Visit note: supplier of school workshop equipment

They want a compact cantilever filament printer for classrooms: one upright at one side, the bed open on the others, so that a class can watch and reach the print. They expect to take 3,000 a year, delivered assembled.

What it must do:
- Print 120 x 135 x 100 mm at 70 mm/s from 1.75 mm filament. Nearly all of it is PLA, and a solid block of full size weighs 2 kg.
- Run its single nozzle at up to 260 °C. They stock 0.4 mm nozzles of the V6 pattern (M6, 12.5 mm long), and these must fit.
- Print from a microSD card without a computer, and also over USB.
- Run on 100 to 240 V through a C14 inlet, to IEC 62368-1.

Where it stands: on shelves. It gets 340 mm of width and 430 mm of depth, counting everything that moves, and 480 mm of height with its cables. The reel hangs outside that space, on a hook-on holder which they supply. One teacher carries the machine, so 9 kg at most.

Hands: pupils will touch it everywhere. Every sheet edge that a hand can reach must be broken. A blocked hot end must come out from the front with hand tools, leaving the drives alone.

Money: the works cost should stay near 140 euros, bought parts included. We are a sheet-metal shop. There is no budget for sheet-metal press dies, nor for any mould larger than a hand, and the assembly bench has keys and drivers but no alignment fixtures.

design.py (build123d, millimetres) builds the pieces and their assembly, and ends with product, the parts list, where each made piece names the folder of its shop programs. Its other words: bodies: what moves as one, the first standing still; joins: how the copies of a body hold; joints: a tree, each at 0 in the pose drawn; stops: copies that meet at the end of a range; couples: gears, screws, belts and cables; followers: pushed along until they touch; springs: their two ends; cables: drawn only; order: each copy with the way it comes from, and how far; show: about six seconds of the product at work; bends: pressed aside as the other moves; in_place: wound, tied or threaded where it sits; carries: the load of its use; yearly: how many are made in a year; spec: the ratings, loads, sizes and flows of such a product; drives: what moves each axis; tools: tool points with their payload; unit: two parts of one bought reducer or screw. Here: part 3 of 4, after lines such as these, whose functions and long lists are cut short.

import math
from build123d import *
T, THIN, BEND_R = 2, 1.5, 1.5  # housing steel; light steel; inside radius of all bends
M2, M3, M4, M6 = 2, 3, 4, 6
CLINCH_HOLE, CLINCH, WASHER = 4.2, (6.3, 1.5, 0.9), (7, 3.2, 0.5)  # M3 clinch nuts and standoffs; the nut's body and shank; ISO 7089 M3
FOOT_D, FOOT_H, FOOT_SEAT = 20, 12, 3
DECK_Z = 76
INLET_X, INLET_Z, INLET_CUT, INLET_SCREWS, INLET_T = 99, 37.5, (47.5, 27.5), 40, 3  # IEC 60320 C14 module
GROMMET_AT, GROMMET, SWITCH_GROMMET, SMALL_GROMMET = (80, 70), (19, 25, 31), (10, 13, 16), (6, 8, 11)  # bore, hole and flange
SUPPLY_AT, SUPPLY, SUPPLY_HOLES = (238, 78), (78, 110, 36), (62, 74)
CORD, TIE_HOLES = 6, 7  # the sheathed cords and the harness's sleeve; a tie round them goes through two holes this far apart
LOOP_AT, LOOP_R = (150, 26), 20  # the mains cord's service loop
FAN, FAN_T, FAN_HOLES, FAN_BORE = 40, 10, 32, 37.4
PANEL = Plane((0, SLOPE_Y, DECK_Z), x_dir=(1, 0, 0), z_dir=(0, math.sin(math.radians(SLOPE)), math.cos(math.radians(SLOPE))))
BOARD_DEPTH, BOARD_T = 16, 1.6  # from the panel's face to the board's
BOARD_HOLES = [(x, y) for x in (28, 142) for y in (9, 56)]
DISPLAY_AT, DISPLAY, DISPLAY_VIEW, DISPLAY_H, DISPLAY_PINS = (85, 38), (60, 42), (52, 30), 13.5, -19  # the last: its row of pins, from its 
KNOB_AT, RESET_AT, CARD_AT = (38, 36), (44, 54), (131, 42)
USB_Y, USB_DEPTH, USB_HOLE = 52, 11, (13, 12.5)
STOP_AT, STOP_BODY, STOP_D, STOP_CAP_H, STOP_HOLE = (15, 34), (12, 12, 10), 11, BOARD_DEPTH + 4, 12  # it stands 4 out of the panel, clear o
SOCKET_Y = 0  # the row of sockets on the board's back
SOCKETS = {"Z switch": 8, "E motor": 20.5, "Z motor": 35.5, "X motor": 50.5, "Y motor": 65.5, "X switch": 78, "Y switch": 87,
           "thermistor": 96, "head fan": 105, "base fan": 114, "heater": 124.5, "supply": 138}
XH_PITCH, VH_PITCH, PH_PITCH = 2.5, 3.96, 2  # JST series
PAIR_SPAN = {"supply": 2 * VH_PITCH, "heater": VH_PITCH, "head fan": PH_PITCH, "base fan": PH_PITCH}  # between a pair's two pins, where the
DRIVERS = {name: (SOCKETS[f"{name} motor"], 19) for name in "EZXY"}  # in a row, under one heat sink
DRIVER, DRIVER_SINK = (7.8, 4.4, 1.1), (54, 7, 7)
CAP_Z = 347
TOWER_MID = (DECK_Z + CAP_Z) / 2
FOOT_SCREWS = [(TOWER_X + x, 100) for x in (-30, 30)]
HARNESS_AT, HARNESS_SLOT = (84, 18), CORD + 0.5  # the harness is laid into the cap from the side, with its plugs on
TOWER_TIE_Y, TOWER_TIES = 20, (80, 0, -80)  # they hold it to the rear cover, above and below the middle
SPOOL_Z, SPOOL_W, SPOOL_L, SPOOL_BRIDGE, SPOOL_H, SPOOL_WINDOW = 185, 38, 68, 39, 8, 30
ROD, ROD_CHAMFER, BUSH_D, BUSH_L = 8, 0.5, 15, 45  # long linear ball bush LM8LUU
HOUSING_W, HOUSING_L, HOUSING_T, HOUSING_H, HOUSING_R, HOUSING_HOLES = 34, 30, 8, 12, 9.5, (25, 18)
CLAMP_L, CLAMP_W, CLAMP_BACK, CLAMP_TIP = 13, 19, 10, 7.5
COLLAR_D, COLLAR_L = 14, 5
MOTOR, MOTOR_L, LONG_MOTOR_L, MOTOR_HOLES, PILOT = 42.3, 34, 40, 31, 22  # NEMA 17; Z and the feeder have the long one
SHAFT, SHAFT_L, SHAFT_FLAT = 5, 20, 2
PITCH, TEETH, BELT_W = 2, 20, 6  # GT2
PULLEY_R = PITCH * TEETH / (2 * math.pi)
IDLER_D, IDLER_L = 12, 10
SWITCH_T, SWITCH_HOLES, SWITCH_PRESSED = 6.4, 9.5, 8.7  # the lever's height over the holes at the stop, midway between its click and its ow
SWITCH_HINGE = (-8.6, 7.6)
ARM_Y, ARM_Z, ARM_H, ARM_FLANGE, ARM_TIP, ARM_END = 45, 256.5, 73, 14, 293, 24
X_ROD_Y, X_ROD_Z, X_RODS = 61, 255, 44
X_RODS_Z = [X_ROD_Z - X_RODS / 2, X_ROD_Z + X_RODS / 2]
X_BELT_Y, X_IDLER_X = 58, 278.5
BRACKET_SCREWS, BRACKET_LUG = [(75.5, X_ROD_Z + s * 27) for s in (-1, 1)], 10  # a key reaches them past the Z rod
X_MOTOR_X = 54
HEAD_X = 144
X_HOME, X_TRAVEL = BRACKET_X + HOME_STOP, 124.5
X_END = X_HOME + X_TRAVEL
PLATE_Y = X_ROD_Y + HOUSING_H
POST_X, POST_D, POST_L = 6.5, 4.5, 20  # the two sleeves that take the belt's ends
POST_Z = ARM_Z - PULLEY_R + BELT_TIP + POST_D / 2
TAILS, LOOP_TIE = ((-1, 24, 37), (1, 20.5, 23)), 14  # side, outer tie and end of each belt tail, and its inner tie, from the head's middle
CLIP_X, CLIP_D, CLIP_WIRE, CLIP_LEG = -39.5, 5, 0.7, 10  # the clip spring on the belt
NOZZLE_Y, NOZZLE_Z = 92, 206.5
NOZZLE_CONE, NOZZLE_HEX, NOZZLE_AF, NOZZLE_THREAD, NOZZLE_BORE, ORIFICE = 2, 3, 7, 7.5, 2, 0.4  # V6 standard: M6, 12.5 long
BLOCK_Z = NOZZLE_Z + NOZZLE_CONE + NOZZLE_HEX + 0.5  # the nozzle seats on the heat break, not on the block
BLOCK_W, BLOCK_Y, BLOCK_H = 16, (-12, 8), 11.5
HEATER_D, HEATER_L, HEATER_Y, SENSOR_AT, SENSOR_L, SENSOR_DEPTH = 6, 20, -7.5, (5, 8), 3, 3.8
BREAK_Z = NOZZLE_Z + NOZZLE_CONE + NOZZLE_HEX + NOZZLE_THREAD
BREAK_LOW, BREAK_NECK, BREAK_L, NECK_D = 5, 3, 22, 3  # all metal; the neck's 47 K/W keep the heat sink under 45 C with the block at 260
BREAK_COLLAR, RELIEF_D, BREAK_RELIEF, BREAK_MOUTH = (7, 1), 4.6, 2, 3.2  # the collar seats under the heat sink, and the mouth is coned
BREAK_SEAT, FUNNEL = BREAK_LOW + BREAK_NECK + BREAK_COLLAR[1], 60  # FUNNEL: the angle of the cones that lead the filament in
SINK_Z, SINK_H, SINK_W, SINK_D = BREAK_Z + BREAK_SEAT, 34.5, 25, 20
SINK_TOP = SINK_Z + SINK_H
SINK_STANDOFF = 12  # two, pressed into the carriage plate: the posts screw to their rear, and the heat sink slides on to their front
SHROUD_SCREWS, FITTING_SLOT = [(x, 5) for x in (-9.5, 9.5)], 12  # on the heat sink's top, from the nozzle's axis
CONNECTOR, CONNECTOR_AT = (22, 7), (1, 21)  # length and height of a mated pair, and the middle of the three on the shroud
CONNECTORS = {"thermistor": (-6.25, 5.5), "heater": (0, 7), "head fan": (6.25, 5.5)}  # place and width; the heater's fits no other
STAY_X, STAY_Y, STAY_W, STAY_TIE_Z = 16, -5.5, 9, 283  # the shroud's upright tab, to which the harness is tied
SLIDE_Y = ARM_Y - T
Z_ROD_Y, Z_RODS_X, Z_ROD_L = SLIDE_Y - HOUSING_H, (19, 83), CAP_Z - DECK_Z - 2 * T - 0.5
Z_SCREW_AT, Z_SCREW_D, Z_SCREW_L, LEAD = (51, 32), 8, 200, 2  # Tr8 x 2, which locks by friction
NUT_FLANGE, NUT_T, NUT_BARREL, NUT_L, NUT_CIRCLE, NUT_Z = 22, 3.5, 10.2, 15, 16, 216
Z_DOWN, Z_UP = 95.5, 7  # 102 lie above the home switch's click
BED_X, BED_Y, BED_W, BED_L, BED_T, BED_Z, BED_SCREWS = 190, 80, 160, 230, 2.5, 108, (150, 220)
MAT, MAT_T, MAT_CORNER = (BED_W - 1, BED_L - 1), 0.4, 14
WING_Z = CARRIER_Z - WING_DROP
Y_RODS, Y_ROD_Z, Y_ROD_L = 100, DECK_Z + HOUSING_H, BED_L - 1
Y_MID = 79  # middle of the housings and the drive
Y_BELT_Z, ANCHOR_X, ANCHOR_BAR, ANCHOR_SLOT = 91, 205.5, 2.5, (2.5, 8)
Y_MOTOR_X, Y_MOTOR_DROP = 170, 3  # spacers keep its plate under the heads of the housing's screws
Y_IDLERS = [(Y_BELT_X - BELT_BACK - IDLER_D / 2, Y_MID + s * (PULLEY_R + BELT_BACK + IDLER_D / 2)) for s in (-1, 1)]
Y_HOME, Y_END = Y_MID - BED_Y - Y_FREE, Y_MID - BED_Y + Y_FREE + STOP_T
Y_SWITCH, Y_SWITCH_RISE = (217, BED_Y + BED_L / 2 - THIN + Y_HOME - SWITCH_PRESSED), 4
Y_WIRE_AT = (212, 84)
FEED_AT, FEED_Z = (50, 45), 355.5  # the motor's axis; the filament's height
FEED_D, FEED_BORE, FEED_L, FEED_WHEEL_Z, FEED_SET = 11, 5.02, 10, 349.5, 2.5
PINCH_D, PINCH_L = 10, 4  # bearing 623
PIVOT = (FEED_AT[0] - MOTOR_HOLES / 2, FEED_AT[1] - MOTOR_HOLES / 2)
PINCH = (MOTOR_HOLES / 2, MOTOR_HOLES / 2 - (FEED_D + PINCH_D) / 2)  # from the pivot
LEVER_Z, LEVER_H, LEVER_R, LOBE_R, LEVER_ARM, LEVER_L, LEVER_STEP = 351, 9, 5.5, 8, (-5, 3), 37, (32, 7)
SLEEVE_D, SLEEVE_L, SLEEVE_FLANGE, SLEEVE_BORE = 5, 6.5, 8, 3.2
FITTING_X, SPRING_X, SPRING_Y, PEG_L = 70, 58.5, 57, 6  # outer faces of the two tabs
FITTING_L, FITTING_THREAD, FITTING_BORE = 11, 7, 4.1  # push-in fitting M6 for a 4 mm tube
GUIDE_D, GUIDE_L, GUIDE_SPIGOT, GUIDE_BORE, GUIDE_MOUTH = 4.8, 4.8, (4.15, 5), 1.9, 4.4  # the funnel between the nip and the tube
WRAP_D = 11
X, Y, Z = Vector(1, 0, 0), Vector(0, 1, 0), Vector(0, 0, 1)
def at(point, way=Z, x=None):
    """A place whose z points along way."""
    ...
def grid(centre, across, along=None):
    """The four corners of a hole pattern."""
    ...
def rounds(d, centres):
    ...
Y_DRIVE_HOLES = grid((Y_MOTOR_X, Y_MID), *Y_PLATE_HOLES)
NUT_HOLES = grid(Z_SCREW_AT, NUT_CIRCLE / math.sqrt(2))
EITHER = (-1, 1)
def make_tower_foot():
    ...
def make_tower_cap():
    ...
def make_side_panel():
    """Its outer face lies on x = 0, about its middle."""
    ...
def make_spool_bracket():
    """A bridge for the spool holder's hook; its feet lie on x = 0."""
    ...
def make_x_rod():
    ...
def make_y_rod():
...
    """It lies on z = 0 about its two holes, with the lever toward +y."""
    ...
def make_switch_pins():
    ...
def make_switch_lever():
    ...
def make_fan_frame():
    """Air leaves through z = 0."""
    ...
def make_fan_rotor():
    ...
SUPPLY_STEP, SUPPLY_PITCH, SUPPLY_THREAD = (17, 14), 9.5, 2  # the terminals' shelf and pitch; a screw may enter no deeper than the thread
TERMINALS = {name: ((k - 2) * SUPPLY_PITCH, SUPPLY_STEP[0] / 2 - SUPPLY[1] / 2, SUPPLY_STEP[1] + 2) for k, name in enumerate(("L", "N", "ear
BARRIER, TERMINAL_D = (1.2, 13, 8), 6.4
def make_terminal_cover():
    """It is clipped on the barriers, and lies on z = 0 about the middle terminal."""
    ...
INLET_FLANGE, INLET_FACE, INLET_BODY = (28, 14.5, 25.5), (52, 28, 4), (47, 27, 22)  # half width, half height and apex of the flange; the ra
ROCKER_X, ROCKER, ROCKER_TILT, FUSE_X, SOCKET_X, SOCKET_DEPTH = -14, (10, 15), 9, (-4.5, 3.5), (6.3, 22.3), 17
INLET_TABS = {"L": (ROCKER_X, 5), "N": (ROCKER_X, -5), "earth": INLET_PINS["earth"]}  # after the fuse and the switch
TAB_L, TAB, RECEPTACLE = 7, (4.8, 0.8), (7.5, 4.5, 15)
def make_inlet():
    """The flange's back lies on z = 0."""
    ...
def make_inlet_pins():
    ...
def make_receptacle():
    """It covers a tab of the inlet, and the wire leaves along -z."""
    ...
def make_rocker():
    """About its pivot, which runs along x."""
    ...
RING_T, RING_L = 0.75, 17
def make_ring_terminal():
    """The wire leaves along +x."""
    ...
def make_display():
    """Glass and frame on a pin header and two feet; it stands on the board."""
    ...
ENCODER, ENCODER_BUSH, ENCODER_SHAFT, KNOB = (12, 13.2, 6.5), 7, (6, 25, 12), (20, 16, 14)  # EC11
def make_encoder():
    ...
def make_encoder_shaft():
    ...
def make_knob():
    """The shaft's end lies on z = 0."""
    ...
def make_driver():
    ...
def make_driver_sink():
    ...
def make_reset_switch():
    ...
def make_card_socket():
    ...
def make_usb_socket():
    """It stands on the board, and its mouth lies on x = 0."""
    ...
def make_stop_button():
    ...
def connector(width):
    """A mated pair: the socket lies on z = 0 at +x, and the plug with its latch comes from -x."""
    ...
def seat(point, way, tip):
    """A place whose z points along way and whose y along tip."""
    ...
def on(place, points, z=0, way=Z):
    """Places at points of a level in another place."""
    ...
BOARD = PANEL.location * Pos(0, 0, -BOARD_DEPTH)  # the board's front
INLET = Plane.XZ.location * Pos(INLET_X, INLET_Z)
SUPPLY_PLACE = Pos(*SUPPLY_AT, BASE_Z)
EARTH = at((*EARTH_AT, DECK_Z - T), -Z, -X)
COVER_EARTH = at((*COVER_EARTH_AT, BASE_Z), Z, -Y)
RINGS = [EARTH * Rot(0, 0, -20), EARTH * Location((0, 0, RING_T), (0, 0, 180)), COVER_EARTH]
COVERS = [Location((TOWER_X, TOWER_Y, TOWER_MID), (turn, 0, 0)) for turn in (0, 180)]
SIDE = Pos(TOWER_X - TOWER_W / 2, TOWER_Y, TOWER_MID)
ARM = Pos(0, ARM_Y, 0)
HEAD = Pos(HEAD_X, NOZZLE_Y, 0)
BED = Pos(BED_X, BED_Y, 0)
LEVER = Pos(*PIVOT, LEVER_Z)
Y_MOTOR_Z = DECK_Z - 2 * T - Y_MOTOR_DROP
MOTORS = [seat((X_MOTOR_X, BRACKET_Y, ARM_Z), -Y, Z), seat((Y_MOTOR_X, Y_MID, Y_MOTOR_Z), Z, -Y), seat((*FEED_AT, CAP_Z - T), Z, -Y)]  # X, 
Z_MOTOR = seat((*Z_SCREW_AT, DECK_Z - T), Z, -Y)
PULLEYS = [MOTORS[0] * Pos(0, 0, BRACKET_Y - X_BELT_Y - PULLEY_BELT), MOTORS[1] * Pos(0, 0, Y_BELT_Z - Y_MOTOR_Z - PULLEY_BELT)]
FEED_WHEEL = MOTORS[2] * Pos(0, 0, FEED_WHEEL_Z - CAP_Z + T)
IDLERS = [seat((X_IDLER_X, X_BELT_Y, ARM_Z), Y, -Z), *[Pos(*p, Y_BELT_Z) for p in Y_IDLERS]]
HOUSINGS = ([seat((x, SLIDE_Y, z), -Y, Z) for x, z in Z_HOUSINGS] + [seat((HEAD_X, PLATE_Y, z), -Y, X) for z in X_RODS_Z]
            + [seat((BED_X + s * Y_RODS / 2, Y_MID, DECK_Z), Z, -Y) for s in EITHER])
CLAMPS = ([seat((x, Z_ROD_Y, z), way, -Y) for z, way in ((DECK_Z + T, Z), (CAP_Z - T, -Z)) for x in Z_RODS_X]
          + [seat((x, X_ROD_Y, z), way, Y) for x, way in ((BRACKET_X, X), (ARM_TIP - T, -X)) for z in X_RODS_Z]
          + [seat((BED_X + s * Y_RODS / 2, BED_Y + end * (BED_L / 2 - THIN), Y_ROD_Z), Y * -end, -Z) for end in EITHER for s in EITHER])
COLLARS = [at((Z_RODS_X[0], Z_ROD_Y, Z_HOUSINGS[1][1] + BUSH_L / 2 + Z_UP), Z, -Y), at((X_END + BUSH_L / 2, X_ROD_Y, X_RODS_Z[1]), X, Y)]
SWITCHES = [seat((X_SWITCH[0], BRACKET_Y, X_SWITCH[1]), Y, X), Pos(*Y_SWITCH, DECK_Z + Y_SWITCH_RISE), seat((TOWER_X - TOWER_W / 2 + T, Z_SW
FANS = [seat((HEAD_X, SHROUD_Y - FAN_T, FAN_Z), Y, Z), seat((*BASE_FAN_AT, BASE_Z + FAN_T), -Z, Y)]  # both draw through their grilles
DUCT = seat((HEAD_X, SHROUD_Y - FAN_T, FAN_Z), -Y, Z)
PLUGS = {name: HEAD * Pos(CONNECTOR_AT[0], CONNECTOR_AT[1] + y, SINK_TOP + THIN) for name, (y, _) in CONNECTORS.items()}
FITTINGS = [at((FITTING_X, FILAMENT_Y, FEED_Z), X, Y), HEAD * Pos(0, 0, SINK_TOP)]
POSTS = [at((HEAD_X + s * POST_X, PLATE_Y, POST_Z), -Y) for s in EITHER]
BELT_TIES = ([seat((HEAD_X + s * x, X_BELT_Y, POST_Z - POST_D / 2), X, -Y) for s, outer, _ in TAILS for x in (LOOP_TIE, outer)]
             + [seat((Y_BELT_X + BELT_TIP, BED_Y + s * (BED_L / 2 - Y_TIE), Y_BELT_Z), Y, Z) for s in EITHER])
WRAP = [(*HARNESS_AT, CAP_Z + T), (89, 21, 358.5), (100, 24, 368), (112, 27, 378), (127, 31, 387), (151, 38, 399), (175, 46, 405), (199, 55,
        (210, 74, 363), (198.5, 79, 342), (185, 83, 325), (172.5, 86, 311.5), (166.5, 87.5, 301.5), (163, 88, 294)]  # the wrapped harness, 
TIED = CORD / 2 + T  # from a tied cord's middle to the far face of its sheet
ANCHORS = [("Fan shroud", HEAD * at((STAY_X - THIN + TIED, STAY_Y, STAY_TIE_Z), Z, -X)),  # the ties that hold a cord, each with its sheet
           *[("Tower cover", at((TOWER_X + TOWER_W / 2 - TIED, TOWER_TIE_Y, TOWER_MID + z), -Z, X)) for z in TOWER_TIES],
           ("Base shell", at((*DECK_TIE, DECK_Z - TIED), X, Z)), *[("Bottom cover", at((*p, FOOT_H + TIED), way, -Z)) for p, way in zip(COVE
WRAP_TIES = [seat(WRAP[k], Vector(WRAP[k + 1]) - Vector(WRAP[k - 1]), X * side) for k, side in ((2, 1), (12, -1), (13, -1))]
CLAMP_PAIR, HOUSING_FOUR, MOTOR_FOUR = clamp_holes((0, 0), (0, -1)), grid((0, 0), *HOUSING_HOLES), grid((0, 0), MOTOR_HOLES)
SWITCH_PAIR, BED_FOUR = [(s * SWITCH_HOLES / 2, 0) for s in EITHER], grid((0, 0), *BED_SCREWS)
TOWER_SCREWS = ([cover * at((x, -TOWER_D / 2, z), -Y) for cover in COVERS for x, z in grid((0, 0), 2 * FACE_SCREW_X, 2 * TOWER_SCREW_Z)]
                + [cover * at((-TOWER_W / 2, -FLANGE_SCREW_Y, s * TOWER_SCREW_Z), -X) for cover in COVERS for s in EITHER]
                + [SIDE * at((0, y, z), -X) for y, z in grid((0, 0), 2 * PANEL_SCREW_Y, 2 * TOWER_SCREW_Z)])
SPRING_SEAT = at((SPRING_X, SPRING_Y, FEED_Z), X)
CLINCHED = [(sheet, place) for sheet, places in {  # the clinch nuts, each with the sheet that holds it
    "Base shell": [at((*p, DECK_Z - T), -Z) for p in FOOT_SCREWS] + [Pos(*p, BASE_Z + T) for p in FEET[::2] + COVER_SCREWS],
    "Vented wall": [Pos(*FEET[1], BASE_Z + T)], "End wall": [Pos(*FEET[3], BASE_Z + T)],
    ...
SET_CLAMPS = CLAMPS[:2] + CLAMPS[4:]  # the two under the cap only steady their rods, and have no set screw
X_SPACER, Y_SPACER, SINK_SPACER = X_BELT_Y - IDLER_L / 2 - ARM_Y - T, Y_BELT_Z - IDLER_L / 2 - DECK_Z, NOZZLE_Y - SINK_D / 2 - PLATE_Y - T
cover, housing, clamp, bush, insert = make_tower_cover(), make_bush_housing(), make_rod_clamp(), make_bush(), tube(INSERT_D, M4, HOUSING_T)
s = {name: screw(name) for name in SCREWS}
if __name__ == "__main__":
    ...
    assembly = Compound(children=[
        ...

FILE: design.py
        SUPPLY_PLACE * Pos(0, TERMINALS["earth"][1], SUPPLY_STEP[1] + BARRIER[2]) * make_terminal_cover(),  # Terminal cover-1
        *[p * tube(*WASHER) for p in on(SUPPLY_PLACE, grid((0, 0), *SUPPLY_HOLES), -THIN, -Z)],  # Supply washer
        *[p * s["Supply screw"] for p in on(SUPPLY_PLACE, grid((0, 0), *SUPPLY_HOLES), -THIN - WASHER[2], -Z)],  # Supply screw
        INLET * make_inlet(),  # Mains inlet-1
        INLET * make_inlet_pins(),  # Inlet pins-1
        INLET * Location((ROCKER_X, 0, INLET_FACE[2] - 1), (-ROCKER_TILT, 0, 0)) * make_rocker(),  # Rocker-1
        *[p * s["Inlet screw"] for p in on(INLET, [(0, k * INLET_SCREWS / 2) for k in EITHER], INLET_T)],  # Inlet screw
        *[p * nut(M3, 5.5, 2.4, 1.6) for p in on(INLET, [(0, k * INLET_SCREWS / 2) for k in EITHER], -T, -Z)],  # Inlet nut
        *[p * make_receptacle() for p in on(INLET, INLET_TABS.values(), -INLET_BODY[2])],  # Receptacle
        *[p * Pos(0, 0, -t) * pin(M4, 12) for p, t in ((EARTH, T), (COVER_EARTH, THIN))],  # Earth stud
        *[p * make_ring_terminal() for p in RINGS],  # Earth terminal
        *[p * Pos(0, 0, RING_T) * nut(M4, 7, 3.2, 1.8) for p in RINGS[1:]],  # Earth nut
        Pos(*GROMMET_AT, DECK_Z) * grommet(GROMMET),  # Grommet-1
        Pos(*Y_WIRE_AT, DECK_Z) * grommet(SWITCH_GROMMET),  # Switch grommet-1
        Pos(*HARNESS_AT, CAP_Z) * grommet(SMALL_GROMMET),  # Small grommet-1
        *[p * tube(CLINCH_HOLE, M3, BOARD_DEPTH) for p in on(PANEL.location, BOARD_HOLES, 0, -Z)],  # Standoff
        BOARD * Pos(0, 0, -BOARD_T) * make_main_board(),  # Main board-1
        *[p * s["Board screw"] for p in on(BOARD, BOARD_HOLES, -BOARD_T, -Z)],  # Board screw
        *[p * make_driver() for p in on(BOARD, DRIVERS.values())],  # Motor driver
        BOARD * Pos((Vector(DRIVERS["E"]) + Vector(DRIVERS["Y"])) / 2 + Z * DRIVER[2]) * make_driver_sink(),  # Driver heat sink-1
        BOARD * Pos(*DISPLAY_AT) * make_display(),  # Display-1
        BOARD * Pos(*KNOB_AT) * make_encoder(),  # Encoder-1
        BOARD * Pos(*KNOB_AT, ENCODER[2]) * make_encoder_shaft(),  # Encoder shaft-1
        BOARD * Pos(*KNOB_AT, ENCODER[2] + ENCODER_SHAFT[1]) * make_knob(),  # Knob-1
        BOARD * Pos(*RESET_AT) * make_reset_switch(),  # Reset switch-1
        BOARD * Pos(*CARD_AT) * make_card_socket(),  # Card socket-1
        BOARD * Pos(T + 0.5, USB_Y) * make_usb_socket(),  # USB socket-1
        BOARD * Pos(*STOP_AT) * make_stop_button(),  # Stop button-1
        *[p * make_fan_frame() for p in FANS],  # Fan frame
        *[p * make_fan_rotor() for p in FANS],  # Fan rotor
        *[p * s["Fan screw"] for p in on(FANS[1], grid((0, 0), FAN_HOLES), FAN_T + THIN)],  # Fan screw
        *[p * nut(M3, 5.5, 2.4, 1.6) for p in on(FANS[1], grid((0, 0), FAN_HOLES), 0, -Z)],  # Fan nut
        Pos(0, 0, DECK_Z) * make_tower_foot(),  # Tower foot-1
        *[Pos(*p, DECK_Z + T) * s["Tray screw"] for p in FOOT_SCREWS],  # Tray screw
        Pos(0, 0, CAP_Z) * make_tower_cap(),  # Tower cap-1
        *[p * cover for p in COVERS],  # Tower cover
        SIDE * make_side_panel(),  # Side panel-1
        SIDE * Pos(0, 0, SPOOL_Z - TOWER_MID) * make_spool_bracket(),  # Spool bracket-1
        *[p * s["Tower screw"] for p in TOWER_SCREWS],  # Tower screw
        *[p * housing for p in HOUSINGS],  # Bush housing
        *[p * at((0, 0, HOUSING_H), Y) * bush for p in HOUSINGS],  # Ball bush
        *[p * insert for place in HOUSINGS for p in on(place, HOUSING_FOUR)],  # Insert
        *[p * s["Housing screw"] for k in (0, 1, 3, 4, 5, 6) for p in on(HOUSINGS[k], HOUSING_FOUR, -T, -Z)],  # Housing screw
        *[p * s["Arm screw"] for p in on(HOUSINGS[2], HOUSING_FOUR, -2 * T, -Z)],  # Arm screw
        *[p * clamp for p in CLAMPS],  # Rod clamp
        *[p * at((0, ROD / 2 + SCREWS["Rod set screw"][2], CLAMP_L / 2), Y) * s["Rod set screw"] for p in SET_CLAMPS],  # Rod set screw
        *[p * s["Deck clamp screw"] for place in CLAMPS[:2] for p in on(place, CLAMP_PAIR, -2 * T, -Z)],  # Deck clamp screw
        *[p * s["Cap clamp screw"] for place in CLAMPS[2:4] for p in on(place, CLAMP_PAIR, -T, -Z)],  # Cap clamp screw
        *[p * s["Clamp screw"] for k in range(4, 12) for p in on(CLAMPS[k], CLAMP_PAIR, -T if k < 8 else -THIN, -Z)],  # Clamp screw
        *[p * make_z_rod() for p in CLAMPS[:2]],  # Z rod
        *[p * Pos(0, 0, 0.5 - T) * make_x_rod() for p in CLAMPS[4:6]],  # X rod
        *[p * Pos(0, 0, 0.5 - THIN) * make_y_rod() for p in CLAMPS[8:10]],  # Y rod
        *[p * make_collar() for p in COLLARS],  # Stop collar
        *[p * s["Set screw"] for p in (*[c * at((COLLAR_D / 2, 0, COLLAR_L / 2), X) for c in COLLARS], FEED_WHEEL * at((SHAFT_FLAT + 3, 0, FEED_SET), X))],  # Set screw
        *[p * motor_caps(MOTOR_L) for p in MOTORS[:2]],  # Motor caps
        *[p * motor_stator(MOTOR_L) for p in MOTORS[:2]],  # Motor stator
        *[p * make_motor_shaft() for p in MOTORS[:2]],  # Motor shaft
        MOTORS[2] * motor_caps(LONG_MOTOR_L),  # Feeder motor caps-1
        MOTORS[2] * motor_stator(LONG_MOTOR_L),  # Feeder motor stator-1
        MOTORS[2] * make_motor_shaft(),  # Feeder motor shaft-1
        Z_MOTOR * motor_caps(LONG_MOTOR_L),  # Z motor caps-1
        Z_MOTOR * motor_stator(LONG_MOTOR_L),  # Z motor stator-1
        Z_MOTOR * make_lead_screw(),  # Lead screw-1
        Pos(*Z_SCREW_AT, NUT_Z) * make_lead_nut(),  # Lead nut-1
        *[Pos(*p, NUT_Z + T) * s["Nut screw"] for p in NUT_HOLES],  # Nut screw
        *[at((*p, NUT_Z - NUT_T), -Z) * nut(M3, 5.5, 2.4, 1.6) for p in NUT_HOLES],  # Flange lock nut
        *[p * s["X motor screw"] for p in on(MOTORS[0], MOTOR_FOUR, T)],  # X motor screw
        MOTORS[1] * make_y_motor_plate(),  # Y motor plate-1
        *[p * s["Y motor screw"] for p in on(MOTORS[1], MOTOR_FOUR, T)],  # Y motor screw
        *[Pos(*p, Y_MOTOR_Z + T) * tube(6, 3.2, Y_MOTOR_DROP) for p in Y_DRIVE_HOLES],  # Motor spacer
        *[Pos(*p, DECK_Z) * s["Y drive screw"] for p in Y_DRIVE_HOLES],  # Y drive screw
        *[p * s["Z motor screw"] for p in on(Z_MOTOR, MOTOR_FOUR, 2 * T)],  # Z motor screw
        *[p * make_pulley() for p in PULLEYS],  # Pulley
        *[p * at(way * (r + SCREWS["Pulley screw"][2]) + Z * PULLEY_SET, way) * s["Pulley screw"] for p in PULLEYS for way, r in ((X, SHAFT_FLAT), (Y, SHAFT / 2))],  # Pulley screw
        IDLERS[0] * Rot(0, 0, math.degrees(-X_SPAN / PULLEY_R)) * idler(toothed()),  # X idler-1
        IDLERS[0] * Pos(0, 0, -IDLER_L / 2) * tube(IDLER_RACE, M4 + 0.05, IDLER_L),  # X idler race-1
        IDLERS[0] * Pos(0, 0, -IDLER_L / 2 - X_SPACER) * tube(8, 4.3, X_SPACER),  # X idler spacer-1
        at((X_IDLER_X, ARM_Y, ARM_Z), -Y) * s["X idler bolt"],  # X idler bolt-1
        IDLERS[0] * Pos(0, 0, IDLER_L / 2) * nut(M4, 7, 3.2, 1.8),  # Idler nut-1
        *[p * idler(rounds(IDLER_D, [(0, 0)])) for p in IDLERS[1:]],  # Y idler
        *[p * Pos(0, 0, -IDLER_L / 2) * tube(IDLER_RACE, M4 + 0.05, IDLER_L) for p in IDLERS[1:]],  # Y idler race
        *[Pos(*p, DECK_Z) * tube(8, 4.3, Y_SPACER) for p in Y_IDLERS],  # Y idler spacer
        *[p * Pos(0, 0, IDLER_L / 2) * s["Y idler bolt"] for p in IDLERS[1:]],  # Y idler bolt
        Plane.XZ.location * Pos(X_MOTOR_X, ARM_Z, -X_BELT_Y) * make_x_belt(),  # X belt-1
        Location((HEAD_X - POST_X, X_BELT_Y, POST_Z), (0, 0, 180)) * belt_tail(TAILS[0][2]),  # X belt inner end-1
        Pos(HEAD_X + POST_X, X_BELT_Y, POST_Z) * belt_tail(TAILS[1][2]),  # X belt outer end-1
        Pos(HEAD_X + CLIP_X, X_BELT_Y, POST_Z + (CLIP_D - POST_D) / 2) * make_belt_clip(),  # Belt clip-1
        Pos(0, 0, Y_BELT_Z) * make_y_belt(),  # Y belt-1
        *[p * make_belt_tie() for p in BELT_TIES],  # Belt tie
        *[p * make_wrap_tie() for p in WRAP_TIES],  # Harness tie
        *[p * make_anchor_tie() for _, p in ANCHORS],  # Anchor tie
        HEAD * seat((*CONNECTOR_TIE, SINK_TOP + THIN), X, Z) * make_connector_tie(),  # Connector tie-1
        PLUGS["heater"] * connector(CONNECTORS["heater"][1]),  # Heater connector-1
        *[PLUGS[name] * connector(CONNECTORS[name][1]) for name in ("thermistor", "head fan")],  # Lead connector
        *[p * make_switch_case() for p in SWITCHES],  # Limit switch
        *[p * make_switch_pins() for p in SWITCHES],  # Switch terminals
        *[p * make_switch_lever() for p in SWITCHES],  # Switch lever
        *[p * s["Switch screw"] for place in SWITCHES[::2] for p in on(place, SWITCH_PAIR, SWITCH_T)],  # Switch screw
        *[p * s["Y switch screw"] for p in on(SWITCHES[1], SWITCH_PAIR, SWITCH_T)],  # Y switch screw
        *[p * tube(4, 2.2, Y_SWITCH_RISE) for p in on(SWITCHES[1], SWITCH_PAIR, -Y_SWITCH_RISE)],  # Switch spacer
        ARM * make_z_slide(),  # Z slide-1
        ARM * make_arm(),  # Arm-1
        ARM * make_motor_bracket(),  # Motor bracket-1
        *[at((x, SLIDE_Y, z), -Y) * s["Bracket screw"] for x, z in BRACKET_SCREWS],  # Bracket screw
        Pos(HEAD_X, PLATE_Y, 0) * make_carriage_plate(),  # Carriage plate-1
        *[p * tube(POST_D, 3.2, POST_L) for p in POSTS],  # Belt post
        *[p * Pos(0, 0, POST_L) * s["Post screw"] for p in POSTS],  # Post screw
        *[p * at((0, 0, 0), -Z) * tube(CLINCH_HOLE, M3, SINK_STANDOFF) for p in POSTS],  # Sink standoff
        *[p * Pos(0, 0, -T - SINK_SPACER) * tube(8, 4.3, SINK_SPACER) for p in POSTS],  # Sink spacer
        *[HEAD * at((k * POST_X, SINK_D / 2, POST_Z), Y) * s["Sink screw"] for k in EITHER],  # Sink screw
        HEAD * Pos(0, 0, SINK_Z) * make_heat_sink(),  # Heat sink-1
        HEAD * Pos(0, 0, BREAK_Z) * make_heat_break(),  # Heat break-1
        HEAD * Pos(0, 0, BLOCK_Z) * make_heater_block(),  # Heater block-1
        HEAD * Pos(0, 0, NOZZLE_Z) * make_nozzle(),  # Nozzle-1
        HEAD * at((BLOCK_W / 2 - HEATER_L, HEATER_Y, BLOCK_Z + BLOCK_H / 2), X) * pin(HEATER_D - 0.04, HEATER_L),  # Heater-1

        HEAD * at((0, HEATER_Y, BLOCK_Z + (BLOCK_H - HEATER_D) / 2 - SCREWS["Heater screw"][2]), -Z) * s["Heater screw"],  # Heater screw-1
        HEAD * at((-BLOCK_W / 2, SENSOR_AT[0], BLOCK_Z + SENSOR_AT[1]), -X) * make_thermistor(),  # Thermistor-1
        HEAD * make_fan_shroud(),  # Fan shroud-1
        HEAD * make_nozzle_guard(),  # Nozzle guard-1
        DUCT * make_fan_duct(),  # Fan duct-1
        *[p * Pos(0, 0, THIN * (k % 2 == 0)) * s["Duct screw"] for k, p in enumerate(on(FANS[0], grid((0, 0), FAN_HOLES), FAN_T + THIN))],  # Duct screw
        *[p * s["Shroud screw"] for p in on(HEAD, SHROUD_SCREWS, SINK_TOP + THIN)],  # Shroud screw
        *[p * make_fitting() for p in FITTINGS],  # Tube fitting
        *[p * make_fitting_collar() for p in FITTINGS],  # Fitting collar
        FITTINGS[0] * Pos(0, 0, -T - 3) * nut(M6, 10, 3),  # Fitting nut-1
        FITTINGS[0] * Pos(0, 0, -FITTING_THREAD) * make_feed_guide(),  # Feed guide-1
        BED * make_bed_carrier(),  # Bed carrier-1
        BED * Pos(0, 0, BED_Z) * make_bed_plate(),  # Bed plate-1
        BED * Pos(0, 0, BED_Z + BED_T) * make_print_mat(),  # Print mat-1
        *[p * s["Bed screw"] for p in on(BED, BED_FOUR, BED_Z + BED_T)],  # Bed screw
        *[p * make_bed_spring() for p in on(BED, BED_FOUR, WING_Z)],  # Bed spring
        *[p * make_thumbwheel() for p in on(BED, BED_FOUR, WING_Z - THIN)],  # Thumbwheel
        Pos(0, 0, CAP_Z) * make_feeder_plate(),  # Feeder plate-1
        *[Pos(*p, CAP_Z) * s["Feeder screw"] for p in grid(FEED_AT, MOTOR_HOLES)[2:]],  # Feeder screw
        Pos(*grid(FEED_AT, MOTOR_HOLES)[1], CAP_Z + T) * s["Feeder plate screw"],  # Feeder plate screw-1
        LEVER * make_feeder_lever(),  # Feeder lever-1
        LEVER * Pos(0, 0, -SLEEVE_FOOT) * make_pivot_sleeve(),  # Pivot sleeve-1
        LEVER * Pos(0, 0, SLEEVE_L) * s["Pivot screw"],  # Pivot screw-1
        LEVER * Pos(*PINCH, LEVER_MID - 4) * pin(M3, 8),  # Pinch pin-1
        LEVER * Pos(*PINCH, LEVER_MID - PINCH_L / 2) * tube(5.2, M3, PINCH_L),  # Pinch race-1
        LEVER * Pos(*PINCH, LEVER_MID - PINCH_L / 2) * tube(PINCH_D, 5.24, PINCH_L),  # Pinch roller-1
        FEED_WHEEL * make_feed_wheel(),  # Feed wheel-1
        at((SPRING_X - T, SPRING_Y, FEED_Z), -X) * make_feeder_spring(),  # Feeder spring-1
        SPRING_SEAT * Pos(0, 0, CLINCH[1]) * s["Spring screw"],  # Spring screw-1
    ])


# ======== product
def of(name, first=1, last=None):
    return [f"{name}-{k}" for k in range(first, (last or first) + 1)]


def each(*names):
    return [f"{name}-1" for name in names]


def xyz(place, *point):
    return [round(v, 2) for v in (place * Pos(*point or (0, 0, 0))).position]


def axis(place, way=Z):
    return [round(v, 4) for v in (place * Pos(way)).position - place.position]


def some(name, *numbers):
    return [f"{name}-{k}" for k in numbers]


def made(folder, material, finish, **more):
    return {"folder": folder, "material": material, "finish": finish, **more}


def bought(name, material, finish, grams, **more):
    return {"bought": name, "material": material, "finish": finish, "grams": grams, **more}


def thread(d, start, end, male=False):
    return {"male": male, "d": d, "pitch": {M3: 0.5, M4: 0.7, M6: 1, Z_SCREW_D: 2}[d], "from": list(start), "to": list(end)}


def put(copies, way=Z, travel=30):
    return {"put": copies, "from": [round(v, 4) for v in Vector(way)], "travel": travel}


def swing(copies, *moves):
    return {"put": copies, "path": [list(move) for move in moves]}


def group(name, first, *steps):
    return {"group": name, "steps": [{"put": [first]}, *steps]}


def motor(k):
    return of("Motor caps", k) + of("Motor stator", k) + of("Motor shaft", k)


def switch(k):
    return of("Limit switch", k) + of("Switch terminals", k) + of("Switch lever", k)


def guide(k):
    """A housing with its inserts, and its bush pressed home on the lip."""
    place = HOUSINGS[k - 1]
    return group(f"guide {k}", f"Bush housing-{k}", put(of("Insert", 4 * k - 3, 4 * k), axis(place, -Z)), put(of("Ball bush", k), axis(place, Y), 50))


def guides(*numbers):
    return [copy for k in numbers for copy in of("Bush housing", k) + of("Ball bush", k) + of("Insert", 4 * k - 3, 4 * k)]


def clinch(sheet, *way_out):
    """The steps that press a sheet's nuts in, those that face one way together."""
    facing = {}
    for k, (owner, place) in enumerate(CLINCHED, 1):
        if owner == sheet:
            facing.setdefault(tuple(axis(place)), []).append(f"Clinch nut-{k}")
    return [swing(copies, 4 * Vector(way), *way_out) for way, copies in facing.items()]


def hinge(name, body, place, way=Z, **more):
    return {"name": name, "type": "hinge", "on": body, "moves": name, "at": xyz(place), "axis": axis(place, way), **more}


def lead(d, finish, *legs):
    """A cable; each leg is a body and the points that it holds."""
    return {"d": d, "finish": finish, "through": [[body, [round(v, 1) for v in Vector(p)]] for body, *points in legs for p in points]}


def to_socket(name, core=0):
    """The last two points of a lead; core is -1 or 1 for the two of a pair."""
    return [xyz(BOARD, SOCKETS[name] + PAIR_SPAN.get(name, XH_PITCH) / 2 * core, SOCKET_Y, -BOARD_T - out) for out in (18, 6)]


def down_to(name, k, core=0):
    """From the tower, through place k of thirteen in the grommet, to a socket of the board."""
    x, y = GROMMET_AT[0] + 7 * math.cos(k * math.tau / 13), GROMMET_AT[1] + 7 * math.sin(k * math.tau / 13)
    return [(x, y, DECK_Z + 10), (x, y, DECK_Z - 8), ((2 * x + SOCKETS[name]) / 3, y - 4, 50), ((x + 3 * SOCKETS[name]) / 4, 74 + core, 39), *to_socket(name, core)]


def way_down(shift=Vector()):
    """The legs of the harness's sleeve: from the shroud's tab through the wrap and the cap, and down the tower's corner."""
    tab, *ties = [place.position for _, place in ANCHORS[:1 + len(TOWER_TIES)]]
    legs = (("head", tab - 5 * Z, tab + 3 * Z, *WRAP[::-1][1:WRAP_HEAD]), ("arm", *WRAP[::-1][WRAP_HEAD:WRAP_ARM]),
            ("frame", *WRAP[::-1][WRAP_ARM:], (*HARNESS_AT, CAP_Z - 7), (89, 19, 320), ties[0] + 12 * Z, *ties, ties[-1] - 10 * Z, (95, 27, 106), (91, 43, 99), (86, 57, 96)))
    return [(body, *[Vector(p) + shift for p in points]) for body, *points in legs]


def harness(name, k, core, d, finish, *start):
    """One of the head's six leads as far as its plug, and core k of the harness from the socket to the board."""
    y, z, apart = CONNECTOR_AT[1] + CONNECTORS[name][0], SINK_TOP + THIN + CONNECTOR[1] / 2, Vector(0, 0.8, -0.8) * core
    plug, socket = (CONNECTOR_AT[0] + s * CONNECTOR[0] / 2 for s in EITHER)
    pair = lambda *points: [xyz(HEAD, *(Vector(p) + apart)) for p in points]
    head, arm, frame = way_down(Vector(1.9 * math.cos(k * math.tau / 6), 1.9 * math.sin(k * math.tau / 6)))
    return [lead(d, finish, ("head", *pair(*start, (plug - 3, y, z), (plug, y, z)))),
            lead(d, finish, ("head", *pair((socket, y, z), (socket + 3, y, z), (socket + 4 + y / 4, y - 6, z), (STAY_X + 2 + y / 8, 2, z + 1)), *head[1:]), arm, (*frame, *down_to(name, k, core)))]


def service_loop(r, turns):
    """Slack for laying the bottom cover beside the base: it winds down clockwise from the deck's tie."""
    high, low, steps = DECK_Z - TIED, FOOT_H + TIED, round(8 * turns)
    return [(LOOP_AT[0] + r * math.sin(k * math.tau / 8), LOOP_AT[1] + r * math.cos(k * math.tau / 8), low + (high - low) * math.cos(k / steps * math.pi / 2) ** 2) for k in range(steps + 1)]


def in_cord(points, shift):
    return [Vector(p) + Vector(shift) for p in points]


def motor_plug(place, length, out=0):
    return xyz(place, 0, -MOTOR / 2 - MOTOR_SOCKET[1] - out, MOTOR_CAPS[1] / 2 - length)


def switch_pin(k, core):
    """The first two points of a lead from a switch's outer terminal."""
    return [xyz(SWITCHES[k], SWITCH_PINS[core > 0 and 2], SWITCH_CASE[1] - SWITCH_PIN_L - out, SWITCH_T / 2) for out in (0, 3)]


def terminal(name):
    """The first two points of a wire, which leaves its terminal to the rear under the cover."""
    x, y, z = TERMINALS[name]
    return [xyz(SUPPLY_PLACE, x, y - TERMINAL_D / 2 - out, z - 0.5) for out in (0, 6)]


def inlet_tab(name, out=0):
    return xyz(INLET, *INLET_TABS[name], -INLET_BODY[2] - TAB_L - out)


STEEL, BLACK, NORMAL = "steel DC01", "#202022 paint", PANEL.z_dir
STEPPER, Z_STEPPER = "stepper motor NEMA 17, 42 x 34, D shaft 5 x 20, 1.3 A, 0.26 N m", "lead screw stepper motor NEMA 17, 42 x 40, Tr8 x 2 x 200, 1.7 A, 0.42 N m"
FEED_STEPPER, SUPPLY_NAME = "stepper motor NEMA 17, 42 x 40, D shaft 5 x 20, 1.7 A, 0.42 N m", "power supply in a vented metal case with covered terminals, 100-240 V to 24 V 3 A, 72 W"
MOTOR_THREADS = [thread(M3, (*p, 0), (*p, -MOTOR_THREAD)) for p in MOTOR_FOUR]
INLET_NAME, FAN_NAME, SWITCH_NAME = "mains inlet C14 with 2 A fuse and two-pole rocker switch, 250 V", "axial fan with brushless motor, 40 x 10, 24 V 1.2 W", "lever microswitch 20 x 10, 5 A"
X_BELT_NAME, ENCODER_NAME, FITTING_NAME = "timing belt GT2, 6 wide, cut to 545", "rotary encoder EC11 with push switch, 5 V", "push-in fitting M6 for 4 mm feed tube"
X_IDLER_NAME, Y_IDLER_NAME = "ball-bearing idler GT2, 20 teeth, bore 4", "ball-bearing idler, smooth 12, bore 4"
WRAP_HEAD, WRAP_ARM = 6, 9  # of the wrap's points, counted from the head: those that go with the head, and with the arm
MAINS_CORD = [(101, 50, 38), (115, 51, 45), (128, 48, 61), (136, 46.5, 68), *service_loop(LOOP_R, 1.25), (171.5, 18.5, 19), (183, 7, 25), (207, 9, 28)]  # two cores in a sheath
RAIL_CORD = [(252, 46, 53), (252, 75, 53), (243, 103, 53), (223, 120, 53), (200, 127, 54), (187, 128, 47.5), (179, 128, 35), (169, 128, 22), ANCHORS[-1][1].position, (146, 128, 17)]  # 24 V, over the supply to the front
DEGREES_PER_MM = 360 / (PITCH * TEETH)
LEVER_OPEN = 9

product = {
    "name": "Compact cantilever filament printer",
    "yearly": 3000,
    "pieces": {
        **{name: made(name.lower().replace(" ", "_"), STEEL, BLACK) for name in (
            "Base shell", "Vented wall", "End wall", "Bottom cover", "Tower foot", "Tower cap", "Tower cover", "Side panel", "Spool bracket", "Z slide", "Arm", "Motor bracket",
            "Carriage plate", "Fan shroud", "Nozzle guard", "Bed carrier", "Y motor plate", "Feeder plate")},
        **{name: made(name.lower().replace(" ", "_"), "hardened shaft steel", "ground steel") for name in ("X rod", "Y rod", "Z rod")},
        "Bush housing": made("bush_housing", "PA6-GF30", "black plastic"),
        "Rod clamp": made("rod_clamp", "aluminium 6063-T6", "black anodise"),
        "Heat sink": made("heat_sink", "aluminium 6063-T6", "aluminium", threads=[thread(M6, (0, 0, 0), (0, 0, SINK_THREADS[0]))]),
        "Heat break": made("heat_break", "stainless steel 303", "stainless steel", threads=[thread(M6, (0, 0, 0), (0, 0, BREAK_LOW), True), thread(M6, (0, 0, BREAK_SEAT + BREAK_RELIEF), (0, 0, BREAK_L), True)]),
        "Heater block": made("heater_block", "aluminium 6061-T6", "aluminium", threads=[thread(M6, (0, 0, 0), (0, 0, BLOCK_H))]),
        "Nozzle": made("nozzle", "brass C360", "brass", threads=[thread(M6, (0, 0, NOZZLE_CONE + NOZZLE_HEX + NOZZLE_RELIEF[1]), (0, 0, BREAK_Z - NOZZLE_Z), True)]),
        "Fan duct": made("fan_duct", "PA6-GF30", "black plastic"),
        "Bed plate": made("bed_plate", "aluminium 5052-H32", "aluminium"),
        "Print mat": made("print_mat", "PC", "#8a8a90 plastic"),
        "Thumbwheel": made("thumbwheel", "brass C360", "nickel"),
        "Bed spring": made("bed_spring", "stainless steel 304", "stainless steel"),
        "Feeder lever": made("feeder_lever", "PA6-GF30", "black plastic"),
        "Feed guide": made("feed_guide", "acetal (POM)", "white plastic"),
        "Pivot sleeve": made("pivot_sleeve", "brass C360", "brass"),
        "Feed wheel": made("feed_wheel", "brass C360", "brass"),
        "Feeder spring": made("feeder_spring", "spring steel", "spring steel"),
        "Main board": made("main_board", "FR4", "green plastic"),
        **{name: {"bought": f"{kind} {'M' * (kind != TAPPING)}{d}x{length}", "finish": "zinc steel" if name == "Bed screw" else "blackened steel"}
           for name, (kind, d, length) in SCREWS.items() if kind != FLANGED},
        "Pivot screw": bought("flanged button head screw M3 x 16, flange 6.9", "steel", "blackened steel", 1.1, threads=[thread(M3, (0, 0, 0), (0, 0, -SCREWS["Pivot screw"][2]), True)]),
        "Standoff": {"bought": f"STANDOFF M3x{BOARD_DEPTH}"},
        "Sink standoff": {"bought": f"STANDOFF M3x{SINK_STANDOFF}"},
        "Earth stud": {"bought": "STUD M4x12"},
        "Clinch nut": {"bought": "CLINCH M3"},
        "Idler clinch nut": {"bought": "CLINCH M4"},
        "Supply washer": {"bought": "ISO7089 M3"},
        "Inlet nut": {"bought": "ISO10511 M3"},
        "Fan nut": {"bought": "ISO10511 M3"},
        "Flange lock nut": {"bought": "ISO10511 M3"},
        "Earth nut": {"bought": "ISO10511 M4"},
        "Idler nut": {"bought": "ISO10511 M4"},
        "Fitting nut": {"bought": "ISO4035 M6", "finish": "brass"},
        "Pinch pin": bought("dowel pin 3 m6 x 8, knurled for 2 at one end", "steel", "ground steel", 0.45),
        "Pinch race": {"bought": "BEARING 623"},
        "Pinch roller": {"bought": "BEARING 623"},
        "Insert": bought("knurled press-in insert M4 x 8, for a hole of 5.6", "brass", "brass", 0.8, threads=[thread(M4, (0, 0, 0), (0, 0, HOUSING_T))]),
        "Ball bush": bought("linear ball bearing LM8LUU, 8 x 15 x 45", "bearing steel", "ground steel", 31),
        "Stop collar": bought("shaft collar 8 x 14 x 5, tapped M3", "steel", "blackened steel", 4, threads=[thread(M3, (ROD / 2, 0, COLLAR_L / 2), (COLLAR_D / 2, 0, COLLAR_L / 2))]),
        "Foot": bought("screw-on rubber foot, 20 across and 12 high, with moulded-in washer", "rubber", "black rubber", 4),
        "Grommet": bought("open grommet, hole 25, bore 19, sheet 2", "rubber", "black rubber", 3),
        "Switch grommet": bought("open grommet, hole 13, bore 10, sheet 2", "rubber", "black rubber", 0.8),
        "Small grommet": bought("split grommet, hole 8, bore 6, sheet 2", "rubber", "black rubber", 0.4),
        "Motor caps": bought(STEPPER, "die-cast aluminium", "aluminium", 53, threads=MOTOR_THREADS),
        "Motor stator": bought(STEPPER, "laminated steel", "black paint", 163),
        "Motor shaft": bought(STEPPER, "stainless steel 303", "ground steel", 4),
        "Feeder motor caps": bought(FEED_STEPPER, "die-cast aluminium", "aluminium", 53, threads=MOTOR_THREADS),
        "Feeder motor stator": bought(FEED_STEPPER, "laminated steel", "black paint", 222),
        "Feeder motor shaft": bought(FEED_STEPPER, "stainless steel 303", "ground steel", 4),
        "Z motor caps": bought(Z_STEPPER, "die-cast aluminium", "aluminium", 54, threads=MOTOR_THREADS),
        "Z motor stator": bought(Z_STEPPER, "laminated steel", "black paint", 220),
        "Lead screw": bought(Z_STEPPER, "stainless steel 304", "stainless steel", 67),
        "Lead nut": bought(Z_STEPPER, "brass", "brass", 14),
        "Pulley": bought("toothed pulley GT2, 20 teeth, bore 5, tapped M3", "aluminium 6061", "aluminium", 6,
                         threads=[thread(M3, way * SHAFT / 2 + Z * PULLEY_SET, way * PULLEY_D / 2 + Z * PULLEY_SET) for way in (X, Y)]),
        "X idler": bought(X_IDLER_NAME, "aluminium 6061", "aluminium", 3),
        "X idler race": bought(X_IDLER_NAME, "bearing steel", "ground steel", 2),
        "Y idler": bought(Y_IDLER_NAME, "aluminium 6061", "aluminium", 3),
        "Y idler race": bought(Y_IDLER_NAME, "bearing steel", "ground steel", 2),
        "X idler spacer": bought("spacer 4.3 x 8 x 6", "aluminium", "aluminium", 0.6),
        "Y idler spacer": bought("spacer 4.3 x 8 x 10", "aluminium", "aluminium", 1),
        "Motor spacer": bought("spacer 3.2 x 6 x 3", "aluminium", "aluminium", 0.2),
        "Sink spacer": bought("spacer 4.3 x 8 x 7", "aluminium", "aluminium", 0.7),
        "Belt post": bought("spacer 3.2 x 4.5 x 20", "steel", "blackened steel", 1.2),
        "Switch spacer": bought("spacer 2.2 x 4 x 4", "nylon", "white plastic", 0.05),
        "X belt": bought(X_BELT_NAME, "rubber", "black rubber", 3.6, flexible=True),
        "X belt inner end": bought(X_BELT_NAME, "rubber", "black rubber", 0.2, flexible=True),
        "X belt outer end": bought(X_BELT_NAME, "rubber", "black rubber", 0.2, flexible=True),
        "Y belt": bought("timing belt GT2, 6 wide, cut to 330", "rubber", "black rubber", 2.5, flexible=True),
        "Belt tie": bought("nylon tie, 2.5 wide, round a doubled belt", "pa66", "black plastic", 0.1, flexible=True),
        "Harness tie": bought("nylon tie, 2.5 wide, round the wrapped harness", "pa66", "black plastic", 0.2, flexible=True),
        "Anchor tie": bought("nylon tie, 2.5 wide, round a cord and a sheet", "pa66", "black plastic", 0.15, flexible=True),
        "Connector tie": bought("nylon tie, 2.5 wide, round three connectors", "pa66", "black plastic", 0.25, flexible=True),
        "Heater connector": bought("in-line plug and socket with latch, 2-way, pitch 3, 5 A", "pa66", "black plastic", 1.2),
        "Lead connector": bought("in-line plug and socket with latch, 2-way, pitch 2.5, 3 A", "pa66", "black plastic", 0.8),
        "Belt clip": bought("tensioning clip for a 6 mm belt", "stainless steel 304", "stainless steel", 0.5, flexible=True),
        "Limit switch": bought(SWITCH_NAME, "pbt", "black plastic", 1.3),
        "Switch terminals": bought(SWITCH_NAME, "brass", "silver", 0.3),
        "Switch lever": bought(SWITCH_NAME, "stainless steel 301", "stainless steel", 0.15),
        "Fan frame": bought(FAN_NAME, "pbt", "black plastic", 10),
        "Fan rotor": bought(FAN_NAME, "pbt", "dark grey plastic", 7),
        "Power supply": bought(SUPPLY_NAME, "aluminium", "aluminium", 270, threads=[thread(M3, (*p, 0), (*p, SUPPLY_THREAD)) for p in grid((0, 0), *SUPPLY_HOLES)]),
        "Terminal cover": bought(SUPPLY_NAME, "pc", "clear", 1),
        "Mains inlet": bought(INLET_NAME, "pa6", "black plastic", 24),
        "Inlet pins": bought(INLET_NAME, "brass", "nickel", 4),
        "Rocker": bought(INLET_NAME, "pc", "black plastic", 1.5),
        "Receptacle": bought("push-on receptacle 4.8 x 0.8 in a nylon sleeve", "pa66", "white plastic", 0.6),
        "Earth terminal": bought("ring terminal M4 for 0.75 mm2", "copper, tinned", "tin", 0.6),
        "Motor driver": bought("stepper driver chip A4982, TSSOP-24, 35 V 2 A", "epoxy", "black plastic", 0.1),
        "Driver heat sink": bought("finned heat sink 54 x 7 x 7 with thermal tape", "aluminium 6063", "aluminium", 3.5),
        "Display": bought("monochrome LCD module 128 x 64 with backlight, 5 V", "glass", "#24407a plastic", 22),
        "Encoder": bought(ENCODER_NAME, "zinc steel", "zinc steel", 4.5),
        "Encoder shaft": bought(ENCODER_NAME, "aluminium", "aluminium", 1.8),
        "Knob": bought("push-on knob 20 x 16 for a 6 mm D shaft", "abs", "black plastic", 3),
        "Reset switch": bought("tactile switch 6 x 6 x 15, 12 V 50 mA", "pa6", "black plastic", 0.5),
        "Card socket": bought("upright microSD socket, push-pull, 3.3 V", "stainless steel 304", "stainless steel", 1),
        "USB socket": bought("USB socket type B for boards, 5 V", "stainless steel 304", "stainless steel", 3),
        "Stop button": bought("latching push switch for boards with red cap, 30 V 4 A", "pa6", "red plastic", 3),
        "Heater": bought("heater cartridge 6 x 20, 24 V 30 W", "stainless steel 304", "stainless steel", 3),
        "Thermistor": bought("thermistor 100 k, beta 3950, in an M3 stud", "brass", "brass", 0.7, threads=[thread(M3, (0, 0, 0), (0, 0, -SENSOR_L), True)]),
        "Tube fitting": bought(FITTING_NAME, "brass", "nickel", 6, threads=[thread(M6, (0, 0, 0), (0, 0, -FITTING_THREAD), True)]),
        "Fitting collar": bought(FITTING_NAME, "pom", "black plastic", 0.2),
    },
    "bodies": {
        "frame": each("Base shell"),
        "arm": (each("Z slide", "Arm", "Motor bracket", "Lead nut", "Motor caps", "Motor stator", "X idler race", "X idler spacer", "X idler bolt", "Idler nut", "X belt", "Limit switch", "Switch terminals")
                + guides(1, 2, 3) + [f"Clinch nut-{k}" for k, (sheet, _) in enumerate(CLINCHED, 1) if sheet == "Motor bracket"] + of("Flange lock nut", 1, 4)
                + of("Housing screw", 1, 8) + of("Arm screw", 1, 4) + of("Bracket screw", 1, 2) + of("Nut screw", 1, 4) + of("X motor screw", 1, 4) + of("Switch screw", 1, 2)
                + of("Rod clamp", 5, 8) + of("Rod set screw", 3, 6) + of("Clamp screw", 1, 8) + of("X rod", 1, 2) + of("Stop collar", 2) + of("Set screw", 2)),
        "head": (each("Carriage plate", "Heat sink", "Heat break", "Heater block", "Nozzle", "Heater", "Heater screw", "Thermistor", "Fan shroud", "Nozzle guard", "Fan frame", "Fan duct")
                 + each("X belt inner end", "X belt outer end", "Belt clip", "Heater connector", "Connector tie", "Anchor tie") + of("Lead connector", 1, 2)
                 + guides(4, 5) + of("Housing screw", 9, 16) + of("Belt post", 1, 2) + of("Post screw", 1, 2) + of("Sink standoff", 1, 2) + of("Sink spacer", 1, 2) + of("Sink screw", 1, 2)
                 + of("Shroud screw", 1, 2) + of("Duct screw", 1, 4) + of("Tube fitting", 2) + of("Fitting collar", 2) + of("Belt tie", 1, 4) + of("Harness tie", 2, 3)),
        "bed": (each("Bed carrier", "Bed plate", "Print mat", "Y belt") + of("Bed screw", 1, 4) + of("Bed spring", 1, 4) + of("Thumbwheel", 1, 4) + of("Y rod", 1, 2)
                + of("Rod clamp", 9, 12) + of("Rod set screw", 7, 10) + of("Clamp screw", 9, 16) + of("Belt tie", 5, 6)),
        "X motor": each("Motor shaft", "Pulley") + of("Pulley screw", 1, 2),
        "Y motor": of("Motor shaft", 2) + of("Pulley", 2) + of("Pulley screw", 3, 4),
        "Z motor": each("Lead screw"),
        "feeder": each("Feeder motor shaft", "Feed wheel") + of("Set screw", 3),
        "X idler": each("X idler"), "rear idler": of("Y idler", 1), "front idler": of("Y idler", 2),
        "feeder lever": each("Feeder lever", "Pinch pin", "Pinch race"),
        "pinch roller": each("Pinch roller"),
        "X switch": of("Switch lever", 1), "Y switch": of("Switch lever", 2), "Z switch": of("Switch lever", 3),
        "head fan": of("Fan rotor", 1), "base fan": of("Fan rotor", 2),
        "knob": each("Encoder shaft", "Knob"),
        "rocker": each("Rocker"),
    },
    "joins": [
        *[[copy, "Base shell-1", "press"] for copy in of("Standoff", 1, 4) + of("Idler clinch nut", 1, 2) + each("Earth stud")], ["Earth stud-2", "Bottom cover-1", "press"],
        *[[copy, "Carriage plate-1", "press"] for copy in of("Sink standoff", 1, 2)],
        *[[f"Clinch nut-{k}", f"{sheet}-1", "press"] for k, (sheet, _) in enumerate(CLINCHED, 1)],
        *[[copy, "Inlet pins-1", "press"] for copy in of("Receptacle", 1, 3)],  # their springs grip the tabs
        *[[copy, f"Bush housing-{k}", "press"] for k in range(1, len(HOUSINGS) + 1) for copy in guides(k)[1:]],
        *[[copy, "Main board-1", "solder"] for copy in each("Display", "Encoder", "Reset switch", "Card socket", "USB socket", "Stop button") + of("Motor driver", 1, 4)],
        *[["Driver heat sink-1", copy, "glue"] for copy in of("Motor driver", 1, 4)],  # thermal tape
        ["Vented wall-1", "Base shell-1", "weld"], ["End wall-1", "Base shell-1", "weld"],  # TIG, ground flush before coating
        ["Spool bracket-1", "Side panel-1", "weld"],  # two spots on each foot
        ["Print mat-1", "Bed plate-1", "glue"],  # self-adhesive
        ["Knob-1", "Encoder shaft-1", "press"],
        ["Pinch pin-1", "Feeder lever-1", "press"], ["Pinch race-1", "Pinch pin-1", "press"], ["Feed guide-1", "Tube fitting-1", "press"],
        *[[f"Anchor tie-{k}", f"{sheet}-1", "tie"] for k, (sheet, _) in enumerate(ANCHORS, 1)],
        *[["Connector tie-1", copy, "tie"] for copy in each("Fan shroud") + of("Lead connector", 1, 2)],  # the heater's connector is gripped between these two
        ["Belt clip-1", "X belt inner end-1", "clamp"],
        *[[f"Belt tie-{2 * k + n}", belt, "tie"] for k, belt in enumerate(each("X belt inner end", "X belt outer end", "Y belt")) for n in (1, 2)],
    ],
    "joints": [
        {"name": "Z", "type": "slide", "on": "frame", "moves": "arm", "at": [Z_RODS_X[0], Z_ROD_Y, ARM_Z], "axis": [0, 0, 1], "range": [-Z_DOWN, Z_UP]},
        {"name": "X", "type": "slide", "on": "arm", "moves": "head", "at": [HEAD_X, X_ROD_Y, X_RODS_Z[1]], "axis": [1, 0, 0], "range": [X_HOME - HEAD_X, X_END - HEAD_X]},
        {"name": "Y", "type": "slide", "on": "frame", "moves": "bed", "at": [BED_X - Y_RODS / 2, Y_MID, Y_ROD_Z], "axis": [0, 1, 0], "range": [Y_HOME, Y_END]},
        hinge("X motor", "arm", MOTORS[0]), hinge("Y motor", "frame", MOTORS[1]), hinge("Z motor", "frame", Z_MOTOR), hinge("feeder", "frame", MOTORS[2]),
        hinge("X idler", "arm", IDLERS[0], -Z), hinge("rear idler", "frame", IDLERS[1]), hinge("front idler", "frame", IDLERS[2]),
        hinge("feeder lever", "frame", LEVER, -Z, range=[0, LEVER_OPEN]),
        hinge("pinch roller", "feeder lever", LEVER * Pos(*PINCH, LEVER_MID)),
        *[hinge(name, body, place * Pos(*SWITCH_HINGE, SWITCH_T / 2), -Z, range=[0, 10.5]) for name, body, place in zip(("X switch", "Y switch", "Z switch"), ("arm", "frame", "frame"), SWITCHES)],
        hinge("head fan", "head", FANS[0]), hinge("base fan", "frame", FANS[1]),
        hinge("knob", "frame", BOARD * Pos(*KNOB_AT, BOARD_DEPTH)),
        hinge("rocker", "frame", INLET * Pos(ROCKER_X, 0, INLET_FACE[2] - 1), X, range=[0, 2 * ROCKER_TILT], holds_by=each("Rocker", "Mains inlet")),
    ],
    "stops": [
        {"joint": "Z", "at": -Z_DOWN, "between": ["Bush housing-1", "Rod clamp-1"]}, {"joint": "Z", "at": Z_UP, "between": ["Ball bush-2", "Stop collar-1"]},
        {"joint": "X", "at": X_HOME - HEAD_X, "between": ["Bush housing-5", "Rod clamp-6"]}, {"joint": "X", "at": X_END - HEAD_X, "between": ["Ball bush-5", "Stop collar-2"]},
        {"joint": "Y", "at": Y_HOME, "between": ["Rod clamp-11", "Bush housing-6"]}, {"joint": "Y", "at": Y_END, "between": ["Rod clamp-9", "Ball bush-6"]},
        {"joint": "feeder lever", "at": 0, "between": each("Pinch roller", "Feed wheel")}, {"joint": "feeder lever", "at": LEVER_OPEN, "between": each("Feeder lever", "Spring screw")},
    ],
    "couples": [
        {"follows": "X motor", "drive": "X", "ratio": DEGREES_PER_MM, "between": each("Pulley", "X belt inner end"), "belt": "X belt-1"},
        {"follows": "X idler", "drive": "X motor", "between": each("X idler", "Pulley"), "belt": "X belt-1"},
        {"follows": "Y motor", "drive": "Y", "ratio": -DEGREES_PER_MM, "between": ["Pulley-2", "Y belt-1"], "friction": True},  # an open belt that drives by ten teeth in mesh
        {"follows": "Z motor", "drive": "Z", "ratio": -360 / LEAD, "between": each("Lead screw", "Lead nut"), "unit": True},
        {"follows": "pinch roller", "drive": "feeder", "ratio": -FEED_D / PINCH_D, "between": each("Pinch roller", "Feed wheel"), "friction": True},  # in work the filament runs between them
    ],
    "followers": [{"joint": name, "between": [f"Switch lever-{k + 1}", cam], "toward": -1} for k, (name, cam) in enumerate((("X switch", "Fan shroud-1"), ("Y switch", "Bed carrier-1"), ("Z switch", "Z slide-1")))],
    "bends": [["Y belt-1", copy] for copy in of("Y idler", 1, 2) + of("Y idler race", 1, 2) + of("Y idler bolt", 1, 2) + of("Pulley", 2) + of("Motor shaft", 2)],
    "springs": [{"copy": "Feeder spring-1", "from": ["frame", [SPRING_X - T, SPRING_Y, FEED_Z]], "to": ["feeder lever", [PIVOT[0] + LEVER_ARM[1], SPRING_Y, FEED_Z]]}],
    "drives": [  # at the drivers' 1.25 A: 0.18 N m on a pitch radius of 6.37; Z, at 0.5 A, has 0.088 N m on a lead of 2 at 35 %; the feeder, at 1.67 A, pushes with 38 N, and 53 at most
        {"joint": "X", "by": each("Motor caps", "Motor shaft"), "rated": 20, "peak": 28, "speed": 70},
        {"joint": "Y", "by": ["Motor caps-2", "Motor shaft-2"], "rated": 20, "peak": 28, "speed": 70},
        {"joint": "Z", "by": each("Z motor caps", "Lead screw"), "rated": 85, "peak": 97, "speed": 5},
        {"joint": "feeder", "by": each("Feeder motor caps", "Feeder motor shaft"), "rated": 0.21, "peak": 0.29, "speed": 470},
        *[{"joint": name, "by": of("Fan frame", k) + of("Fan rotor", k), "rated": 0.0005, "peak": 0.001, "speed": 36000} for k, name in ((1, "head fan"), (2, "base fan"))],
    ],
    "tools": [{"on": "Nozzle-1", "at": [HEAD_X, NOZZLE_Y, NOZZLE_Z], "payload_kg": 0}, {"on": "Print mat-1", "at": [BED_X, BED_Y, BED_Z + BED_T + MAT_T], "payload_kg": 2}],
    # Rails: 100-240 V from the inlet through its 2 A fuse and two-pole switch to the supply, in a sheathed cord that is tied at both ends of its service loop.
    #        Base shell and bottom cover are each earthed at a bare stud, and the earth wire is the longest. Mains lies at the rear of the base, all else passes in front of the Y motor.
    #        24 V 3 A from the supply to the board, whose 0 V is off the chassis, and there through the panel's stop button; 5 V 0.5 A from the board's step-down converter for controller, display and sensors.
    # X, Y and Z motors: an A4982 chopper each, set to 1.25 A at the crest of each phase (0.2 A from the rail), but Z's to 0.5 A (0.03 A); the feeder's to 1.67 A (0.26 A). Each has a four-core lead to a keyed socket.
    # Heater, 1.25 A: two low-side MOSFETs in series, each on a pin of its own. Head fan, 0.05 A: one MOSFET. Base fan, 0.05 A: straight on 24 V.
    # Thermistor: an analogue input with a 4k7 pull-up. These three of the head each plug into a pair of the harness. X, Y and Z home switches: an input each, by a pair. No brakes or encoders.
    # Supply, heater and fans each have a kind of socket that no other lead fits. The USB data lines pass a TVS array at their socket.
    # Heating up with all motors on takes 2.17 A, 72 % of the supply; the firmware opens both heater switches on a sensor fault or a runaway.
    "cables": [
        lead(WRAP_D, "black fabric", ("head", *WRAP[::-1][:WRAP_HEAD]), ("arm", *WRAP[::-1][WRAP_HEAD:WRAP_ARM]), ("frame", *WRAP[::-1][WRAP_ARM:])),
        lead(CORD, "black fabric", *way_down()),
        lead(4, "white plastic", ("head", xyz(HEAD, 0, 0, BREAK_Z + BREAK_L), xyz(HEAD, 0, 0, BREAK_Z + BREAK_L + 10), xyz(FITTINGS[1]), xyz(FITTINGS[1], 0, 0, FITTING_L), xyz(FITTINGS[1], 1, 0, FITTING_L + 8),
                                  (153, 91, 291), *WRAP[-2:-WRAP_HEAD - 1:-1]), ("arm", *WRAP[::-1][WRAP_HEAD:WRAP_ARM]),
             ("frame", *WRAP[::-1][WRAP_ARM:-3], (104, 32, 369), (94, 37, 359), xyz(FITTINGS[0], 0, 0, FITTING_L + 3), xyz(FITTINGS[0], 0, 0, FITTING_L), xyz(FITTINGS[0]), xyz(FITTINGS[0], 0, 0, GUIDE_SPIGOT[1] - FITTING_THREAD))),
